Our premium bathroom range needs a cross-handle trim for the stop valve buried in a shower or bath wall.
The valve is piped in before tiling. The trim goes on last, holds no water, and is the only part the customer sees and touches.

1. Volume is 12,000 a year. Look, feel and long life come before cost.
2. It mates with a DN15 or DN20 cartridge, which has an M20 × 1.5 outside thread, 9 mm long, above a shoulder. The valve stem is 8 mm across with 20 serrations (65° vees) and ends 22 mm beyond that shoulder.
3. The shoulder lies anywhere from 5 to 55 mm behind the finished tiles. One box must serve them all, fitted with hand tools.
4. At every depth, the trim stands 100 to 125 mm out from the tiles, in line with the rest of the range.
5. It hides a hole of up to 45 mm in the tiles. Nothing is wider than 70 mm.
6. The handle has four arms, bright chrome, a white centre and no visible fasteners. It can be set within 7° of square, whatever the stem's position.
7. It turns the stem one to one. Cartridges have their own stops, after a quarter turn, a half turn or several turns.
8. A torque of 1 N m takes no more than 25 N on each of two arms.
9. It survives 6 N m, and 250 N of push, pull or side load at the handle's centre, without permanent bend.
10. The handle has 0.1 to 0.3 mm of end play and doesn't rattle.
11. Spray stays out of the wall. Expect daily wetting, bathroom cleaners and water at 70 °C in the valve.
12. The cartridge can be reached from the room with ordinary tools, without touching the tiles.
13. Our works makes brass tapware. New tooling must pay back at this volume, and there is no labour for sorting or shimming on the bench.

## Design

**What the wall and the hand demand**

The trim carries no pressure, so three things size it: an uncertain wall depth, a hand on the handle, and spray. The worst load is 250 N sideways. With the handle's arms 105 mm out from the tiles and the cartridge's shoulder 42 mm behind them, the lever to the valve is 147 mm, which makes 37 N m. Torque is mild by comparison, at 6 N m.

**Taking up 50 mm of wall depth**

Sliding a cover plate alone isn't enough. A trim that stands 113.5 mm out over a 42 mm deep shoulder would stand 150.5 mm out over a 5 mm one. Sawing alone holds the projection, but the tube that reaches a 55 mm shoulder would be 101 mm long and need cutting on almost every job.

I use both. An 88 mm threaded tube screws onto the cartridge and suits a 42 mm depth uncut. Over a shallower valve the fitter saws the same length, up to 41 mm, off the tube and the stem extension. Over a deeper one nothing is cut, and the escutcheon slides up to 36 mm forward on a plain 30 mm sleeve. That covers shoulders from 1 to 78 mm deep. An escutcheon screwed along the sleeve would leave thread on show, so it grips through an O-ring instead.

The price is projection over deep valves, which the check below reports. With tube and extension 16 mm shorter, many fewer fitters would have to saw, but the trim would stand only 84.5 mm out over a 55 mm shoulder, 15.5 mm too little.

**Keeping side load off the valve stem**

The simplest drive is a long stem extension with the handle on its end. Sideways, 250 N × 125 mm on a 7.2 mm serration root (36.6 mm³) gives about 850 MPa, and brass bends long before that.

So the handle sits on its own spindle, which runs in a 29 mm long bearing in the bonnet. Bonnet, sleeve and tube form one fixed column down to the cartridge. The spindle sees 250 N × 30 mm at the bearing's front, or 78 MPa in a 9.95 mm journal. The tube's weakest place is its thread relief: 250 N × 133 mm on about 530 mm³ is 63 MPa.

The stem extension then carries torque only. At 6 N m its 7.2 mm root sees 82 MPa in shear, about half of what half-hard free-cutting brass bears. Its coupling takes 12 mm of the valve stem. Its front end slides 11 mm deep in a serrated socket in the spindle, with 1 mm to spare, so a cut 1 mm long or 3 mm short still works.

**Setting the cross square**

Repeating the stem's 20 teeth under the handle gives steps of 18° on a four-arm cross, so it could sit 9° out. Nine flutes, 40° apart, combine with the arms' 90° to give steps of 10°, so the error is at most 5°.

The flutes are on the spindle. The matching ribs are in a moulded insert of glass-filled PBT, pressed into a hexagon in the hub. This leaves only a plain hexagon to broach in the blind brass hub. Three thin crush ribs take up the play, and an M4 screw under the cap clamps the hub on the spindle's end. At 6 N m nine ribs, each with about 3 mm² bearing at a 4.2 mm radius, see about 53 MPa.

**Arms, cap and end play**

The cross spans 60.6 mm. Fingers push where the arms are widest, 25.5 mm out, so 1 N m takes 1000 / (2 × 25.5) = 20 N on each of two arms.

A push goes from the spindle's shoulder through an acetal thrust washer into the bonnet: 250 N on 24 mm² is 10 MPa. A pull goes through the screw, the spindle, a circlip and a backing washer. The wall of the circlip's groove sees 250 N on 5.4 mm², or 47 MPa. The stack leaves 0.2 mm of play.

The white acetal cap snaps into the hub with sprung fingers that stay slightly bent, so it sits tight.

**Four ways in for spray**

A foam gasket seals the escutcheon to the tiles. An O-ring of 30 × 2 mm, squeezed 22%, seals it to the sleeve. Another of 9.5 × 1.5 mm, squeezed 17%, sits in front of the spindle's bearing and keeps that dry. Thread locker seals the seam between sleeve and bonnet.

The gasket pushes back with about 18 N (35 kPa × 500 mm²). The O-ring must hold the escutcheon against that by friction, which I estimate at 20 N or more.

**Making it at 12,000 a year**

- **Escutcheon and cross handle:** hot forged in CW617N brass, because bar would mostly become chips. The handle parts in the plane of its arms, which wants round sections and generous blends. The escutcheon is forged as a cup and turned all over.
- **Sleeve, bonnet, spindle, tube and coupling:** turned in free-cutting C360, with thread reliefs and lead-ins. Flats are milled where a spanner goes, and serrations are broached.
- **Stem extension:** sawn from drawn serrated rod, with one section all along so that it can be cut anywhere.
- **Cap and insert:** small injection mouldings. The thrust washer is turned from acetal rod, since no face has room for a gate.
- **Gasket:** die-cut from self-adhesive foam.
- **Bought:** O-rings, circlip, backing washer and screw, all in standard sizes.

**Order of assembly**

In the factory, the spindle gets its O-ring and thrust washer and passes through the bonnet from the front. Backing washer and circlip follow from behind, then the sleeve is screwed tight to the bonnet with thread locker. The escutcheon gets its O-ring and gasket, the handle its insert, and the extension is fixed in its coupling with retaining compound.

On site, the fitter saws tube and extension if needed and tightens the tube on the cartridge by its 21 mm flats. The escutcheon goes on the sleeve from behind and the extension into the spindle. The cover, which is bonnet and sleeve together, is then screwed onto the tube, less tight than the tube itself. The escutcheon is pushed to the wall; handle, screw and cap go on last.

**Check against the brief**

1. Volume and premium place: processes suit 12,000 a year; not costed. Long life isn't shown: wear of bearing, thrust washer and O-rings is to be tested.
2. Cartridge and stem: met, with a 10 mm inside thread and 12 mm of stem engaged.
3. Depth of 5 to 55 mm: met, with 1 to 78 mm.
4. Projection of 100 to 125 mm: met. It is 113.5 mm down to a 42 mm shoulder, and 113.5 − 13 = 100.5 mm at 55 mm.
5. Hole and width: met; the gasket's bore is 50 mm and the widest part 60.6 mm.
6. Handle: met, within 5° of square, or 6° with the play in the drive.
7. Drive: met, one to one and free all round.
8. Finger force: met, 20 N.
9. Strength: the brass sections worked above hold by calculation, at 82 MPa or less. The plastic insert, and the hub's 1.5 mm web under a pull, are to be tested.
10. End play: 0.2 mm as designed, but **missed at worst tolerances**, which may add up to about 0.1 mm beyond either limit, since nothing is shimmed. Before release, bonnet, spindle and thrust washer need closer tolerances, so that the whole stack, bought parts included, varies by 0.1 mm either way at most. Whether our lathes can hold them, plating included, has to be worked out, and they will cost turning time. Rattle is to be tested.
11. Spray: to be tested, with the escutcheon's grip. A wall more than about 1° out of square needs silicone. Cleaners and heat: not shown. Strong acids attack acetal, so the cap must pass a test with bathroom cleaners or change its plastic; the insert's strength and press fit have to be worked out for 70 °C.
12. Service: met. The cap prises off, one screw frees the handle, a 26 mm spanner removes the cover and a 21 mm one the tube.
13. Tooling and labour: no bench sorting; payback not costed.

Three more weak spots remain. The sliding serrations leave about 1.5° of free turn. Above an estimated 2 N m the screw's clamp slips, and the cross turns about 1.2° before the ribs bear. The hub's rim round the cap also thins to 0.3 mm between the arms and can be dented. All three stay open: the rim must become thicker, with a wider hub or a narrower cap, and how far the play in serrations and insert can be cut has to be worked out before release.

The model doesn't yet have these changes: it lacks the closer tolerances named under 10 and the thicker rim.

design.py (build123d, millimetres) builds the pieces and their assembly, and ends with product, the parts list, where each made piece names the folder of its shop programs. Its other words: bodies: what moves as one, the first standing still; joins: how the copies of a body hold; joints: a tree, each at 0 in the pose drawn; holds_by: the pair that keeps a setting, or hand, or load; stops: copies that meet at the end of a range; order: each copy with the way it comes from, and how far; show: about six seconds of the product at work; stands: false if it is held, hung or bolted down; mounted: what a wall, door or bench holds; comes_out: pulls right out; part_of: the larger machine; yearly: how many are made in a year; spec: the ratings, loads, sizes and flows of such a product; turn: leaves its place by turning.

FILE: design.py
"""Cross-handle trim for a concealed stop valve. Each piece has its axis along z, which points out of the wall."""
import math

from build123d import *


EDGE, COVE_R = 0.3, 0.5  # broken edges, polished inside corners
MOULD_DRAFT, FORGING_STOCK = 0.5, 1

# Threads, ISO 261 fine: M24 x 1.5 joins tube, sleeve and bonnet; M20 x 1.5 goes onto the valve's cartridge
THREAD_D, VALVE_THREAD_D, PITCH = 24, 20, 1.5
RELIEF_W, RELIEF_D, THREAD_CHAMFER = 3, 21.8, 1

# The valve's stem: tap headwork serration, 8 mm with 20 teeth, whose 65 degree vees meet on a 7 mm circle
STEM_D, STEM_TEETH, STEM_VEE, STEM_VEE_D, STEM_ROOT_D = 8, 20, 65, 7, 7.2
STEM_TOP = 22  # from the cartridge's shoulder, on which the tube's foot seats
SOCKET_BORE, SOCKET_ROOT_D, SOCKET_MOUTH_D, SOCKET_L, SOCKET_DRILLED, FLANK_PLAY = 7.3, 8.1, 8.3, 12, 14, 0.05

# Wall depth. Tube and stem extension are drawn uncut, as sold, with the cartridge's shoulder 42 behind the tiles.
# Over a shallower valve the fitter saws the same length off both; over a deeper one the escutcheon slides up to 36
# along the sleeve. That serves shoulders 1 to 78 behind the tiles, always with 11 of serration engaged
VALVE_DEPTH, MOST_SAWN = 42, 41

# Escutcheon, from its back edge
ROSE_D, RIM_Z = 60, 1.5
STEP_D, STEP_Z, STEP_H, STEP_R = 51.6, 6.6, 1.4, 0.8
BEAD_D, BEAD_Z = 34.4, 14.4
MOUTH_D, ROSE_BORE, ROSE_TOP = 31, 30.2, 20
GASKET_SEAT_D, GASKET_SEAT_Z = 56.4, 2.2
HOLLOW_D, HOLLOW_Z, HOLLOW_FLOOR_D, HOLLOW_FLOOR_Z = 47, 6.5, 40, 9
ROSE_CORD, ROSE_GLAND_D, ROSE_GLAND_Z, ROSE_GLAND_W = 2, 33.1, 10.3, 2.7  # O-ring 30 x 2, fitted dry, squeezed 22%
GASKET_D, GASKET_BORE, GASKET_T = 56, 50, 3  # drawn free; the tiles squeeze it by a quarter, with 18 N at most

# Threaded tube, from its foot
TUBE_BORE, TUBE_FOOT_D, TUBE_FOOT_L, VALVE_THREAD_L = 18, 25, 14, 10
TUBE_AF = 21  # spanner flats all along the thread, so that they outlast the saw

# Stem extension: a rod with the stem's serration, in a coupling that slips over the stem
COUPLING_D, COUPLING_L, TIP_ROOM = 12, 20, 1

# Sleeve, from its wall end
SLEEVE_D, SLEEVE_L = 30, 54
SLEEVE_LEAD, FOOT_ROOM_D = 1.5, 25.4  # lead-in for the O-ring; room for the foot of a sawn tube

# Bonnet, from the back of its collar
COLLAR_D, COLLAR_TOP, COLLAR_R, COLLAR_BACK_R = 34, 4, 1.8, 1
HEX_AF, HEX_TURNED_D, HEX_CORNER_R, HEX_CONE = 26, 30, 1, 30
NOSE_D, NOSE_Z = 23.6, 10.6
SEAM_D, SEAM_Z, SEAM_W = 22.8, 21.4, 0.6
LIP_TOP, LIP_R = 24.6, 1.6
BONNET_TOP, RECESS_MOUTH_D = 25.8, 13
RECESS_D, RECESS_Z, RECESS_LEAD = 12.2, 19, 1.1  # the spindle's O-ring runs here, behind a 20 degree lead-in
SPIGOT_L, BEARING_D = 10, 10  # the bearing is filled with silicone grease

# Washers and circlip
THRUST_D, THRUST_BORE, THRUST_T = 12, 10.2, 1
SHIM_D, SHIM_T = 16, 1  # DIN 988
CLIP_T, CLIP_GROOVE_D, CLIP_GROOVE_W = 1, 9.6, 1.1  # DIN 471
CLIP_B, CLIP_LUG, CLIP_LUG_W, CLIP_GAP, CLIP_HOLE = 1.8, 3.3, 3, 2.4, 1.5

# Spindle, from the shoulder under its neck
NECK_D = 11.6
FLARE_D, FLARE_Z, FLARE_LAND, FLARE_TOP = 13.6, 15, 0.6, 18.7
SPINDLE_CORD, GLAND_D, GLAND_Z, GLAND_W = 1.5, 9.7, 1.5, 2  # O-ring 9.5 x 1.5 ahead of the bearing, squeezed 17%
SPINDLE_BACK, SPINDLE_TOP, JOURNAL_D, JOURNAL_LEAD, END_PLAY = -45, 26, BEARING_D - 0.05, 1, 0.2
CLIP_Z = -SPIGOT_L - RECESS_Z - THRUST_T - SHIM_T - END_PLAY - CLIP_T
# Round-bottomed spline under the handle: nine flutes and four arms set the cross in steps of 10 degrees
SPLINE_D, SPLINE_ROOT_D, SPLINE_L, FLUTES, FLUTE_D = 9, 7.5, 7, 9, 2
SCREW_D, SCREW_PITCH, SCREW_L, SCREW_HEAD_D, SCREW_HEAD_H, SCREW_KEY = 4, 0.7, 8, 7, 4, 3  # ISO 4762 M4 x 8
TAP_DRILL, TAP_DEPTH, TAP_DRILLED = 3.3, 8, 10.5

# Cross handle, from the plane of its arms
HUB_D, HUB_TOP, HANDLE_BACK, BLEND_R = 26.8, 5.8, -10, 7
HUB_ROWS = [(6.3, -13), (7.7, HANDLE_BACK), (11, -5), (HUB_D / 2, 0), (11.2, HUB_TOP), (4, 12)]  # radius, height of the unfaced hub
ARMS, ARM_ANGLE, SPAN, ARM_SECTIONS = 4, 45, 60.6, 24
ARM_ROWS = [(9, 11, 9.8), (13, 6.4, 9), (17.5, 4.6, 9), (21.5, 5.1, 10),
            (25.5, 5.7, 11), (28.3, 5.2, 10), (29.9, 3.1, 6)]  # distance from the axis, width, depth
ARM_OVAL = [(0, -1), (0.9, -1), (1.15, -0.5), (1.15, 0.5), (0.9, 1), (0, 1)]  # control points of half an arm's section
INSERT_AF, INSERT_L, INSERT_PILOT, INSERT_LEAD = 11.5, 6, 11.7, 0.8
INSERT_PRESS, RIB_PLAY = 0.1, 0.1  # drawn free; closed by its press in the hub, the insert keeps this play a side on the spline
INSERT_BORE = SPLINE_D + 2 * RIB_PLAY + INSERT_PRESS
CRUSH_RIBS, CRUSH_R = 3, 0.3  # thin vees on every third rib take up the play, and give way to a push by hand
SCREW_HOLE, WEB_T = 4.5, 1.5
WELL_D, WELL_Z, WELL_LEAD, CAP_SEAT_Z = 18, -1.5, 0.4, 5
CATCH_D, CATCH_Z, CATCH_W = 19, -1.3, 1.5

# Cap, from its seat
CAP_D, CAP_TOP, CAP_CROWN, CAP_EDGE_R, CAP_PLAY = 21.6, 3.5, 1.4, 2, 0.2
CAP_WALL, FINGERS, FINGER_L, FINGER_T, FINGER_GAP, FINGER_PLAY, BARB = 2, 6, 5.9, 0.8, 5, 0.2, 0.55
FINGER_PRELOAD = 0.15  # drawn free; seated, the fingers stay bent so far and pull the cap tight
LUG_R, LUG_W, LUG_T = 7.4, 2, 1.2  # carries the gate on its tip, 0.6 clear of the well's floor and wall
NOTCH_W, NOTCH_DEPTH, NOTCH_H = 3, 1.2, 1.5  # under the cap's rim, for a 2.5 x 0.4 blade to prise it off

# Distances from the finished wall
SLEEVE_AT = 2
BONNET_AT = SLEEVE_AT + SLEEVE_L
TUBE_AT = -VALVE_DEPTH
EXTENSION_AT = TUBE_AT + STEM_TOP
COUPLING_AT = EXTENSION_AT - SOCKET_L
SPINDLE_AT = BONNET_AT + RECESS_Z + THRUST_T
HANDLE_AT = SPINDLE_AT + SPINDLE_TOP + WEB_T - WELL_Z
TUBE_L = BONNET_AT - SPIGOT_L - TUBE_AT  # the tube's end tightens against the bonnet's spigot
EXTENSION_L = SPINDLE_AT + SPINDLE_BACK + SOCKET_L - TIP_ROOM - EXTENSION_AT
FOOT_ROOM_L = TUBE_AT + MOST_SAWN + TUBE_FOOT_L + THREAD_CHAMFER - SLEEVE_AT
AXIS_HEIGHT = ROSE_D / 2

UP = (Align.CENTER, Align.CENTER, Align.MIN)


def corner(sketch, d, z):
    """The corner of a half section at that diameter and height."""
    return sketch.vertices().sort_by_distance((d / 2, z, 0))[0]


def rim(part, d, z):
    """The circular edge of that diameter and height."""
    return part.edges().filter_by(GeomType.CIRCLE).filter_by(lambda e: abs(e.radius - d / 2) + abs(e.arc_center.Z - z) < 0.01)


def bore(d, low, high):
    """Bores the part being built on its axis, between two heights."""
    with Locations((0, 0, low)):
        Cylinder(d / 2, high - low, align=UP, mode=Mode.SUBTRACT)


def groove(d, low, width):
    """Cuts a groove with that floor diameter round the part being built."""
    with BuildSketch(Plane.XY.offset(low)) as ring:
        Circle(d)
        Circle(d / 2, mode=Mode.SUBTRACT)
    extrude(ring.sketch, amount=width, mode=Mode.SUBTRACT)


def polar(r, degrees):
    return r * math.cos(math.radians(degrees)), r * math.sin(math.radians(degrees))


def serration(inner_d, outer_d, play=0):
    """Corners of the stem's serration between two diameters, with teeth thicker by play."""
    step, slope = 360 / STEM_TEETH, math.tan(math.radians(STEM_VEE / 2))
    flank = [(d / 2, step / 2 - math.degrees(((d - STEM_VEE_D) * slope - play) / d)) for d in (outer_d, inner_d)]
    tooth = [(r, -angle) for r, angle in reversed(flank)] + flank
    return [polar(r, k * step + angle) for k in range(STEM_TEETH) for r, angle in tooth]


def drilled(d, z, depth):
    """A drilled hole with its point, from the height z."""
    with BuildPart() as hole:
        with BuildSketch(Plane.XZ):
            Polygon((0, z), (d / 2, z), (d / 2, z + depth), (0, z + depth + math.copysign(0.3 * d, depth)), align=None)
        revolve(axis=Axis.Z)
    return hole.part


def stem_socket():
    """The room of a socket for the stem's serration, with a 60 degree lead-in."""
    with BuildPart() as socket:
        add(drilled(SOCKET_BORE, 0, SOCKET_DRILLED))
        with BuildSketch():
            Polygon(*serration(SOCKET_BORE, SOCKET_ROOT_D, FLANK_PLAY), align=None)
        extrude(amount=SOCKET_L)
        Cone(SOCKET_MOUTH_D / 2, 0, SOCKET_MOUTH_D / 2 * math.sqrt(3), align=UP)
    return socket.part


def flutes():
    """The gaps between the teeth of the spindle's spline."""
    with BuildSketch() as gaps:
        with PolarLocations((SPLINE_ROOT_D + FLUTE_D) / 2, FLUTES):
            Circle(FLUTE_D / 2)
    return gaps.sketch


def make_escutcheon():
    with BuildPart() as rose:
        with BuildSketch(Plane.XZ) as half:
            with BuildLine():
                Polyline((MOUTH_D / 2, ROSE_TOP), (ROSE_BORE / 2, ROSE_TOP), (ROSE_BORE / 2, HOLLOW_FLOOR_Z),
                         (HOLLOW_FLOOR_D / 2, HOLLOW_FLOOR_Z), (HOLLOW_D / 2, HOLLOW_Z), (HOLLOW_D / 2, GASKET_SEAT_Z),
                         (GASKET_SEAT_D / 2, GASKET_SEAT_Z), (GASKET_SEAT_D / 2, 0), (ROSE_D / 2, 0), (ROSE_D / 2, RIM_Z))
                TangentArc((ROSE_D / 2, RIM_Z), (STEP_D / 2, STEP_Z), tangent=(0, 1))
                Polyline((STEP_D / 2, STEP_Z), (STEP_D / 2, STEP_Z + STEP_H), (BEAD_D / 2, BEAD_Z))
                TangentArc((BEAD_D / 2, BEAD_Z), (MOUTH_D / 2, ROSE_TOP), tangent=(0, 1))
            make_face()
            fillet(corner(half, STEP_D, STEP_Z + STEP_H), STEP_R)
            fillet([corner(half, STEP_D, STEP_Z), corner(half, BEAD_D, BEAD_Z)], COVE_R)
            chamfer(corner(half, ROSE_BORE, HOLLOW_FLOOR_Z), EDGE)
        revolve(axis=Axis.Z)
        bore(ROSE_GLAND_D, ROSE_GLAND_Z, ROSE_GLAND_Z + ROSE_GLAND_W)
    return rose.part


def make_tube():
    with BuildPart() as tube:
        with BuildSketch(Plane.XZ) as half:
            Polygon((TUBE_BORE / 2, 0), (TUBE_FOOT_D / 2, 0), (TUBE_FOOT_D / 2, TUBE_FOOT_L), (RELIEF_D / 2, TUBE_FOOT_L),
                    (RELIEF_D / 2, TUBE_FOOT_L + RELIEF_W), (THREAD_D / 2, TUBE_FOOT_L + RELIEF_W), (THREAD_D / 2, TUBE_L),
                    (TUBE_BORE / 2, TUBE_L), align=None)
            chamfer(corner(half, THREAD_D, TUBE_L), THREAD_CHAMFER)
        revolve(axis=Axis.Z)
        bore(VALVE_THREAD_D, 0, VALVE_THREAD_L)
        bore(VALVE_THREAD_D - PITCH, 0, VALVE_THREAD_L + RELIEF_W)  # the thread's run-out
        chamfer(tube.edges().group_by(Axis.Z)[0], EDGE)
        with Locations((0, 0, TUBE_FOOT_L)), PolarLocations(TUBE_AF / 2, 2):
            Box(THREAD_D, THREAD_D, TUBE_L, align=(Align.MIN, Align.CENTER, Align.MIN), mode=Mode.SUBTRACT)
    return tube.part


def make_extension():
    with BuildPart() as extension:
        with BuildSketch():
            Polygon(*serration(STEM_ROOT_D, STEM_D), align=None)
        extrude(amount=EXTENSION_L)
    return extension.part


def make_coupling():
    with BuildPart() as coupling:
        Cylinder(COUPLING_D / 2, COUPLING_L, align=UP)
        chamfer(coupling.edges().filter_by(GeomType.CIRCLE), EDGE)
        with Locations(Plane.XY, Plane.YX.offset(-COUPLING_L)):  # serrated right through, alike at both ends
            add(stem_socket(), mode=Mode.SUBTRACT)
    return coupling.part


def make_sleeve():
    with BuildPart() as sleeve:
        with BuildSketch(Plane.XZ) as half:
            Polygon((FOOT_ROOM_D / 2, 0), (SLEEVE_D / 2 - SLEEVE_LEAD / 3, 0), (SLEEVE_D / 2, SLEEVE_LEAD), (SLEEVE_D / 2, SLEEVE_L),
                    (THREAD_D / 2, SLEEVE_L), (THREAD_D / 2, FOOT_ROOM_L + (FOOT_ROOM_D - THREAD_D) / 2), (FOOT_ROOM_D / 2, FOOT_ROOM_L), align=None)
            chamfer([corner(half, FOOT_ROOM_D, 0), corner(half, THREAD_D, SLEEVE_L)], EDGE)
        revolve(axis=Axis.Z)
    return sleeve.part


def bonnet_blank():
    """The bonnet as turned, before its seam and flats are cut."""
    hex_top = NOSE_Z - (HEX_TURNED_D - NOSE_D) / 2 * math.tan(math.radians(HEX_CONE))
    with BuildPart() as blank:
        with BuildSketch(Plane.XZ) as half:
            Polygon((BEARING_D / 2, -SPIGOT_L), (THREAD_D / 2, -SPIGOT_L), (THREAD_D / 2, -RELIEF_W),
                    (RELIEF_D / 2, -RELIEF_W), (RELIEF_D / 2, 0), (COLLAR_D / 2, 0),
                    (COLLAR_D / 2, COLLAR_TOP), (HEX_TURNED_D / 2, COLLAR_TOP), (HEX_TURNED_D / 2, hex_top), (NOSE_D / 2, NOSE_Z),
                    (NOSE_D / 2, LIP_TOP), (RECESS_MOUTH_D / 2, BONNET_TOP), (RECESS_D / 2, BONNET_TOP - RECESS_LEAD),
                    (RECESS_D / 2, RECESS_Z), (BEARING_D / 2, RECESS_Z), align=None)
            chamfer(corner(half, THREAD_D, -SPIGOT_L), THREAD_CHAMFER)
            fillet(corner(half, COLLAR_D, 0), COLLAR_BACK_R)
            fillet(corner(half, COLLAR_D, COLLAR_TOP), COLLAR_R)
            fillet(corner(half, NOSE_D, NOSE_Z), COVE_R)
            fillet(corner(half, NOSE_D, LIP_TOP), LIP_R)
        revolve(axis=Axis.Z)
    return blank.part


def make_bonnet():
    with BuildPart() as bonnet:
        add(bonnet_blank())
        groove(SEAM_D, SEAM_Z, SEAM_W)
        with BuildSketch(Plane.XY.offset(COLLAR_TOP)) as waste:
            Circle(COLLAR_D)
            RegularPolygon(HEX_AF / 2, 6, major_radius=False, mode=Mode.SUBTRACT)
            fillet(waste.face().inner_wires()[0].vertices(), HEX_CORNER_R)
        extrude(amount=NOSE_Z - COLLAR_TOP, mode=Mode.SUBTRACT)
    return bonnet.part


def spindle_blank():
    """The spindle's turned outside."""
    flare_end = (FLARE_D / 2, FLARE_TOP - FLARE_LAND)
    with BuildPart() as blank:
        with BuildSketch(Plane.XZ) as half:
            with BuildLine():
                Polyline(flare_end, (FLARE_D / 2, FLARE_TOP), (SPLINE_D / 2, FLARE_TOP), (SPLINE_D / 2, SPINDLE_TOP), (0, SPINDLE_TOP),
                         (0, SPINDLE_BACK), (JOURNAL_D / 2 - EDGE, SPINDLE_BACK), (JOURNAL_D / 2, SPINDLE_BACK + JOURNAL_LEAD),
                         (JOURNAL_D / 2, 0), (NECK_D / 2, 0), (NECK_D / 2, FLARE_Z))
                TangentArc((NECK_D / 2, FLARE_Z), flare_end, tangent=(0, 1))
            make_face()
            chamfer(corner(half, SPLINE_D, SPINDLE_TOP), EDGE)
        revolve(axis=Axis.Z)
    return blank.part


def make_spindle():
    with BuildPart() as spindle:
        add(spindle_blank())
        groove(CLIP_GROOVE_D, CLIP_Z, CLIP_GROOVE_W)
        groove(GLAND_D, GLAND_Z, GLAND_W)
        with BuildSketch(Plane.XY.offset(SPINDLE_TOP)):
            add(flutes())
        extrude(amount=-SPLINE_L, mode=Mode.SUBTRACT)
        add(drilled(TAP_DRILL, SPINDLE_TOP, -TAP_DRILLED), mode=Mode.SUBTRACT)
        bore(SCREW_D, SPINDLE_TOP - TAP_DEPTH, SPINDLE_TOP)
        with Locations((0, 0, SPINDLE_BACK)):
            add(stem_socket(), mode=Mode.SUBTRACT)
    return spindle.part


def handle_forging():
    """The solid cross, with machining stock on its front and back."""
    swell = Spline([(x, w / 2, d / 2) for x, w, d in ARM_ROWS] + [(SPAN / 2, 0, 0)], tangents=[(1, -0.7, -0.1), (0, -0.5, -1)])
    with BuildPart() as arm:
        for k in range(ARM_SECTIONS):
            x, half_w, half_d = swell @ (k / ARM_SECTIONS)
            with BuildSketch(Plane.YZ.offset(x)):
                with BuildLine():
                    Bezier([(u * half_w, v * half_d) for u, v in ARM_OVAL])
                    mirror(about=Plane.YZ)
                make_face()
        loft([*arm.pending_faces, Vertex(SPAN / 2, 0, 0)])
    with BuildPart() as cross:
        with BuildSketch(Plane.XZ):
            with BuildLine():
                hub = Spline(HUB_ROWS)
                Polyline(hub @ 1, (0, (hub @ 1).Y), (0, (hub @ 0).Y), hub @ 0)
            make_face()
        revolve(axis=Axis.Z)
        with PolarLocations(0, ARMS, ARM_ANGLE):
            add(arm.part)
        fillet(cross.edges(Select.NEW), BLEND_R)
        split(bisect_by=Plane.XY.offset(HUB_TOP + FORGING_STOCK), keep=Keep.BOTTOM)
        split(bisect_by=Plane.XY.offset(HANDLE_BACK - FORGING_STOCK))
    return cross.part


def make_handle():
    with BuildPart() as handle:
        add(handle_forging())
        split(bisect_by=Plane.XY.offset(HUB_TOP), keep=Keep.BOTTOM)
        split(bisect_by=Plane.XY.offset(HANDLE_BACK))
        bore(CAP_D + CAP_PLAY, CAP_SEAT_Z, HUB_TOP)
        bore(WELL_D, WELL_Z, CAP_SEAT_Z)
        bore(CATCH_D, CATCH_Z, CATCH_Z + CATCH_W)
        bore(SCREW_HOLE, WELL_Z - WEB_T, WELL_Z)
        bore(INSERT_PILOT, HANDLE_BACK, WELL_Z - WEB_T)
        chamfer(rim(handle, WELL_D, CAP_SEAT_Z), WELL_LEAD)
        chamfer(rim(handle, INSERT_PILOT, HANDLE_BACK), INSERT_LEAD)
        with BuildSketch(Plane.XY.offset(HANDLE_BACK)):
            RegularPolygon(INSERT_AF / 2, 6, major_radius=False)
        extrude(amount=INSERT_L, mode=Mode.SUBTRACT)
    return handle.part


def make_insert():
    """Alike at both ends, and without draft, so that it bears all along: tight in the hub, a push fit on the spindle."""
    with BuildPart() as insert:
        with BuildSketch():
            RegularPolygon((INSERT_AF + INSERT_PRESS) / 2, 6, major_radius=False)
        extrude(amount=INSERT_L)
        chamfer(insert.edges().filter_by(Plane.XY), EDGE)
        with BuildSketch():
            Circle(INSERT_BORE / 2)
            with PolarLocations((SPLINE_ROOT_D + FLUTE_D + INSERT_PRESS) / 2, FLUTES):  # ribs
                Circle(FLUTE_D / 2 - RIB_PLAY, mode=Mode.SUBTRACT)
            with PolarLocations(SPLINE_ROOT_D / 2 + CRUSH_R, CRUSH_RIBS):  # crush ribs, whose edges reach the flutes' roots
                RegularPolygon(CRUSH_R, 3, rotation=180, mode=Mode.SUBTRACT)
        extrude(amount=INSERT_L, mode=Mode.SUBTRACT)
        with Locations(Plane.XY, Plane.YX.offset(-INSERT_L)):  # lead-ins on the ribs
            Cone(SPLINE_D / 2, 0, SPLINE_D / 2, align=UP, mode=Mode.SUBTRACT)
    return insert.part


def cap_shell():
    """The cap before its skirt is divided into fingers."""
    skirt = WELL_D / 2 - FINGER_PLAY
    catch = CATCH_Z + CATCH_W - CAP_SEAT_Z + FINGER_PLAY + FINGER_PRELOAD  # the barb's 45 degree back presses on the groove's edge
    lean = (CAP_TOP + FINGER_L) * math.tan(math.radians(MOULD_DRAFT))
    with BuildPart() as cap:
        with BuildSketch(Plane.XZ) as half:
            with BuildLine():
                dome = TangentArc((0, CAP_TOP), (CAP_D / 2, CAP_TOP - CAP_CROWN), tangent=(1, 0))
                inside = TangentArc((0, CAP_TOP - CAP_WALL), (skirt - FINGER_T - lean, CAP_TOP - CAP_WALL - CAP_CROWN / 2), tangent=(1, 0))
                Line(dome @ 0, inside @ 0)
                Polyline(dome @ 1, (CAP_D / 2, 0), (skirt + lean, 0), (skirt, catch), (skirt + BARB, catch - BARB),
                         (skirt, -FINGER_L), (skirt - FINGER_T, -FINGER_L), inside @ 1)
            make_face()
            fillet(corner(half, CAP_D, CAP_TOP - CAP_CROWN), CAP_EDGE_R)
            fillet(half.vertices().sort_by_distance(inside @ 1)[0], COVE_R)
        revolve(axis=Axis.Z)
    return cap.part

def make_cap():
    with BuildPart() as cap:
        add(cap_shell())
        with BuildSketch(Plane.XY.offset(-FINGER_L)):  # gaps between the snap fingers
            with PolarLocations((WELL_D - FINGER_T) / 2, FINGERS):
                Rectangle(4 * FINGER_T, FINGER_GAP)
        extrude(amount=FINGER_L, taper=2 * MOULD_DRAFT, mode=Mode.SUBTRACT)
        with BuildSketch(Plane.XY.offset(-FINGER_L)):  # gate lug, in the gap opposite the notch
            with Locations((-LUG_R, 0)):
                Rectangle(LUG_W, LUG_T)
        extrude(amount=FINGER_L + CAP_TOP - CAP_WALL, taper=-MOULD_DRAFT)
        fillet(cap.edges(Select.NEW), EDGE)
        with Locations((CAP_D / 2, 0, 0)):
            Box(2 * NOTCH_DEPTH, NOTCH_W, NOTCH_H, align=UP, mode=Mode.SUBTRACT)
    return cap.part


def flat_ring(d, hole, thickness):
    with BuildPart() as ring:
        Cylinder(d / 2, thickness, align=UP)
        Hole(hole / 2)
    return ring.part

def make_gasket():
    return flat_ring(GASKET_D, GASKET_BORE, GASKET_T)


def make_thrust_washer():
    return flat_ring(THRUST_D, THRUST_BORE, THRUST_T)


def make_backing_washer():
    return flat_ring(SHIM_D, BEARING_D, SHIM_T)


def make_o_ring(shaft_d, gland_d, cord):
    # Drawn with a round cord, midway between the two faces that squeeze it
    with BuildPart() as ring:
        Torus((shaft_d + gland_d) / 4, cord / 2)
    return ring.part


def make_circlip():
    inner, across = CLIP_GROOVE_D / 2, (CLIP_GAP + CLIP_LUG_W) / 2
    down = math.sqrt((inner + CLIP_LUG - CLIP_HOLE) ** 2 - across**2)
    with BuildPart() as clip:
        with BuildSketch():
            with Locations((0, 0.2 * CLIP_B)):
                Circle(inner + 0.8 * CLIP_B)  # the ring thins toward its lugs
            with Locations((-across, -0.6 * inner), (across, -0.6 * inner)):
                Rectangle(CLIP_LUG_W, inner + CLIP_LUG, align=(Align.CENTER, Align.MAX))
            Circle(inner + CLIP_LUG, mode=Mode.INTERSECT)
            Circle(inner, mode=Mode.SUBTRACT)
            Rectangle(CLIP_GAP, inner + 2 * CLIP_LUG, align=(Align.CENTER, Align.MAX), mode=Mode.SUBTRACT)
            with Locations((-across, -down), (across, -down)):
                Circle(CLIP_HOLE / 2, mode=Mode.SUBTRACT)
        extrude(amount=CLIP_T)
    return clip.part


def make_screw():
    with BuildPart() as screw:
        Cylinder(SCREW_HEAD_D / 2, SCREW_HEAD_H, align=UP)
        with Locations((0, 0, -SCREW_L)):
            Cylinder(SCREW_D / 2, SCREW_L, align=UP)
        chamfer(rim(screw, SCREW_HEAD_D, SCREW_HEAD_H) + rim(screw, SCREW_D, -SCREW_L), SCREW_D / 10)
        with BuildSketch(Plane.XY.offset(SCREW_HEAD_H)):
            RegularPolygon(SCREW_KEY / 2, 6, major_radius=False)
        extrude(amount=-0.55 * SCREW_HEAD_H, mode=Mode.SUBTRACT)
    return screw.part


if __name__ == "__main__":
    wall = Location((0, 0, AXIS_HEIGHT), (90, 0, 0))
    assembly = Compound(children=[
        wall * make_escutcheon(),  # Escutcheon-1
        wall * Pos(Z=ROSE_GLAND_Z + ROSE_GLAND_W / 2) * make_o_ring(SLEEVE_D, ROSE_GLAND_D, ROSE_CORD),  # Escutcheon O-ring-1
        wall * Pos(Z=GASKET_SEAT_Z - GASKET_T) * make_gasket(),  # Wall gasket-1
        wall * Pos(Z=TUBE_AT) * make_tube(),  # Threaded tube-1
        wall * Pos(Z=COUPLING_AT) * make_coupling(),  # Stem coupling-1
        wall * Pos(Z=EXTENSION_AT) * make_extension(),  # Stem extension-1
        wall * Pos(Z=SLEEVE_AT) * make_sleeve(),  # Sleeve-1
        wall * Pos(Z=BONNET_AT) * make_bonnet(),  # Bonnet-1
        wall * Pos(Z=BONNET_AT + RECESS_Z) * make_thrust_washer(),  # Thrust washer-1
        wall * Pos(Z=SPINDLE_AT + GLAND_Z + GLAND_W / 2) * make_o_ring(GLAND_D, RECESS_D, SPINDLE_CORD),  # Spindle O-ring-1
        wall * Pos(Z=BONNET_AT - SPIGOT_L - SHIM_T) * make_backing_washer(),  # Backing washer-1
        wall * Pos(Z=SPINDLE_AT) * make_spindle(),  # Spindle-1
        wall * Pos(Z=SPINDLE_AT + CLIP_Z) * make_circlip(),  # Circlip-1
        wall * Pos(Z=HANDLE_AT + HANDLE_BACK) * make_insert(),  # Splined insert-1
        wall * Pos(Z=HANDLE_AT) * make_handle(),  # Cross handle-1
        wall * Pos(Z=HANDLE_AT + WELL_Z) * make_screw(),  # Handle screw-1
        wall * Pos(Z=HANDLE_AT + CAP_SEAT_Z) * Rot(Z=-90) * make_cap(),  # Cap-1
    ])


def thread(male, d, pitch, start, end):
    return {"male": male, "d": d, "pitch": pitch, "from": [0, 0, start], "to": [0, 0, end]}


FRONT, BEHIND = [0, -1, 0], [0, 1, 0]
product = {
    "name": "Cross-handle stop valve trim",
    "yearly": 12000,
    "part_of": "concealed stop valve DN15 or DN20",
    "stands": False,
    "mounted": ["Threaded tube-1"],
    "pieces": {
        "Threaded tube": {"folder": "tube", "material": "brass C360", "finish": "brass", "threads": [
            thread(True, THREAD_D, PITCH, TUBE_L, TUBE_FOOT_L + RELIEF_W),
            thread(False, VALVE_THREAD_D, PITCH, 0, VALVE_THREAD_L)]},
        "Stem extension": {"folder": "extension", "material": "brass C360", "finish": "brass"},
        "Stem coupling": {"folder": "coupling", "material": "brass C360", "finish": "brass"},
        "Sleeve": {"folder": "sleeve", "material": "brass C360", "finish": "chrome", "threads": [
            thread(False, THREAD_D, PITCH, SLEEVE_L, FOOT_ROOM_L + THREAD_CHAMFER)]},
        "Bonnet": {"folder": "bonnet", "material": "brass C360", "finish": "chrome", "threads": [
            thread(True, THREAD_D, PITCH, -SPIGOT_L, -RELIEF_W)]},
        "Spindle": {"folder": "spindle", "material": "brass C360", "finish": "chrome", "threads": [
            thread(False, SCREW_D, SCREW_PITCH, SPINDLE_TOP, SPINDLE_TOP - TAP_DEPTH)]},
        "Escutcheon": {"folder": "escutcheon", "material": "brass CW617N", "finish": "chrome"},
        "Cross handle": {"folder": "handle", "material": "brass CW617N", "finish": "chrome"},
        "Cap": {"folder": "cap", "material": "acetal (POM)", "finish": "white plastic"},
        "Splined insert": {"folder": "insert", "material": "PBT-GF30", "finish": "black plastic"},
        "Thrust washer": {"folder": "thrust_washer", "material": "acetal (POM)", "finish": "black plastic"},
        # Closed-cell EPDM sponge, ASTM D1056 grade 2A1: 35 kPa at most when squeezed by a quarter
        "Wall gasket": {"folder": "gasket", "material": "foam", "finish": "black rubber"},
        "Escutcheon O-ring": {"bought": "ORING 30x2", "material": "rubber EPDM"},
        "Spindle O-ring": {"bought": "ORING 9.5x1.5", "material": "rubber EPDM"},
        "Backing washer": {"bought": "shim ring 10 x 16 x 1, stainless steel, DIN 988", "material": "stainless steel 304",
                           "finish": "stainless steel", "grams": 1},
        "Circlip": {"bought": "shaft circlip DIN 471 10 x 1, groove 9.6 x 1.1, stainless", "material": "stainless spring steel 301",
                    "finish": "stainless steel", "grams": 0.4},
        "Handle screw": {"bought": "ISO4762 M4x8", "material": "stainless steel 304", "finish": "stainless steel"},
    },
    "bodies": {"cover": ["Threaded tube-1", "Sleeve-1", "Bonnet-1"],
               "escutcheon": ["Escutcheon-1", "Escutcheon O-ring-1", "Wall gasket-1"],
               "handle": ["Spindle-1", "Spindle O-ring-1", "Circlip-1", "Splined insert-1", "Cross handle-1", "Handle screw-1", "Cap-1"],
               "extension": ["Stem extension-1", "Stem coupling-1"]},
    "joins": [["Cap-1", "Cross handle-1", "snap"], ["Circlip-1", "Spindle-1", "snap"], ["Splined insert-1", "Cross handle-1", "press"],
              ["Wall gasket-1", "Escutcheon-1", "glue"],  # the gasket's self-adhesive back
              ["Stem extension-1", "Stem coupling-1", "glue"],  # retaining compound; the teeth carry the torque
              ["Sleeve-1", "Bonnet-1", "glue"],  # screwed tight with thread locker, which also seals the seam
              ["Handle screw-1", "Spindle-1", "glue"]],  # screwed tight with a thread locker that a key undoes
    # The valve's cartridge stops the handle after 90 or 180 degrees; without it the trim turns all round
    # The escutcheon's O-ring grips from 8 back up to the collar; on site the tiles are its rear stop
    # The extension turns with the spindle and slides in its socket; on site the valve's stem is its rear stop
    "joints": [{"name": "turn", "type": "hinge", "on": "cover", "moves": "handle", "at": [0, -BONNET_AT - NOSE_Z, AXIS_HEIGHT], "axis": FRONT,
                "holds_by": ["Spindle O-ring-1", "Bonnet-1"]},
               {"name": "stem length", "type": "slide", "on": "handle", "moves": "extension", "at": [0, -SPINDLE_AT - SPINDLE_BACK, AXIS_HEIGHT],
                "axis": FRONT, "range": [TIP_ROOM - SOCKET_L, TIP_ROOM], "comes_out": True},
               {"name": "wall depth", "type": "slide", "on": "cover", "moves": "escutcheon", "at": [0, -BEAD_Z, AXIS_HEIGHT], "axis": FRONT,
                "range": [SLEEVE_AT - ROSE_TOP, BONNET_AT - ROSE_TOP], "comes_out": True, "holds_by": ["Escutcheon O-ring-1", "Sleeve-1"]}],
    "stops": [{"joint": "wall depth", "at": BONNET_AT - ROSE_TOP, "between": ["Escutcheon-1", "Bonnet-1"]},
              {"joint": "stem length", "at": TIP_ROOM, "between": ["Stem extension-1", "Spindle-1"]}],
    "order": [
        {"group": "rose", "steps": [
            {"put": ["Escutcheon-1"]},
            {"put": ["Escutcheon O-ring-1"], "from": BEHIND, "travel": 20},  # folded into its groove
            {"put": ["Wall gasket-1"], "from": BEHIND, "travel": 10}]},
        {"group": "spindle", "steps": [
            {"put": ["Spindle-1"]},
            {"put": ["Spindle O-ring-1"], "from": BEHIND, "travel": 50},
            {"put": ["Thrust washer-1"], "from": BEHIND, "travel": 50}]},
        {"group": "extension", "steps": [
            {"put": ["Stem coupling-1"]},
            {"put": ["Stem extension-1"], "from": FRONT, "travel": 15}]},
        {"group": "cross", "steps": [
            {"put": ["Cross handle-1"]},
            {"put": ["Splined insert-1"], "from": BEHIND, "travel": 10}]},
        {"group": "cover", "steps": [
            {"put": ["Bonnet-1"]},
            {"put": ["@spindle"], "from": FRONT, "travel": 60},
            {"put": ["Backing washer-1"], "from": BEHIND, "travel": 20},
            {"put": ["Circlip-1"], "from": BEHIND, "travel": 20},
            {"put": ["Sleeve-1"], "from": BEHIND, "travel": 30},
            {"put": ["@rose"], "from": BEHIND, "travel": 30},
            {"put": ["@extension"], "from": BEHIND, "travel": 50}]},
        {"put": ["Threaded tube-1"]},
        {"put": ["@cover"], "from": FRONT, "travel": 90},
        {"put": ["@cross"], "from": FRONT, "travel": 20},
        {"put": ["Handle screw-1"], "from": FRONT, "travel": 20},
        {"put": ["Cap-1"], "from": FRONT, "travel": 15},
    ],
    "show": [{"move": {"turn": 90}, "seconds": 1.5}, {"move": {"turn": 180}, "seconds": 1.5},
             {"move": {"turn": 120}, "seconds": 1}, {"move": {"turn": 0}, "seconds": 2}],
    "spec": {"size": [ROSE_D, None, ROSE_D], "grams": 596, "mates": [["Threaded tube-1", "M20x1.5"]],
             "loads": [{"joint": "turn", "newton_metres": 6},
                       *({"on": "Cross handle-1", "newtons": 250, "way": way, "at": [0, -HANDLE_AT, AXIS_HEIGHT]}
                         for way in (FRONT, BEHIND, [0, 0, -1]))]},
}
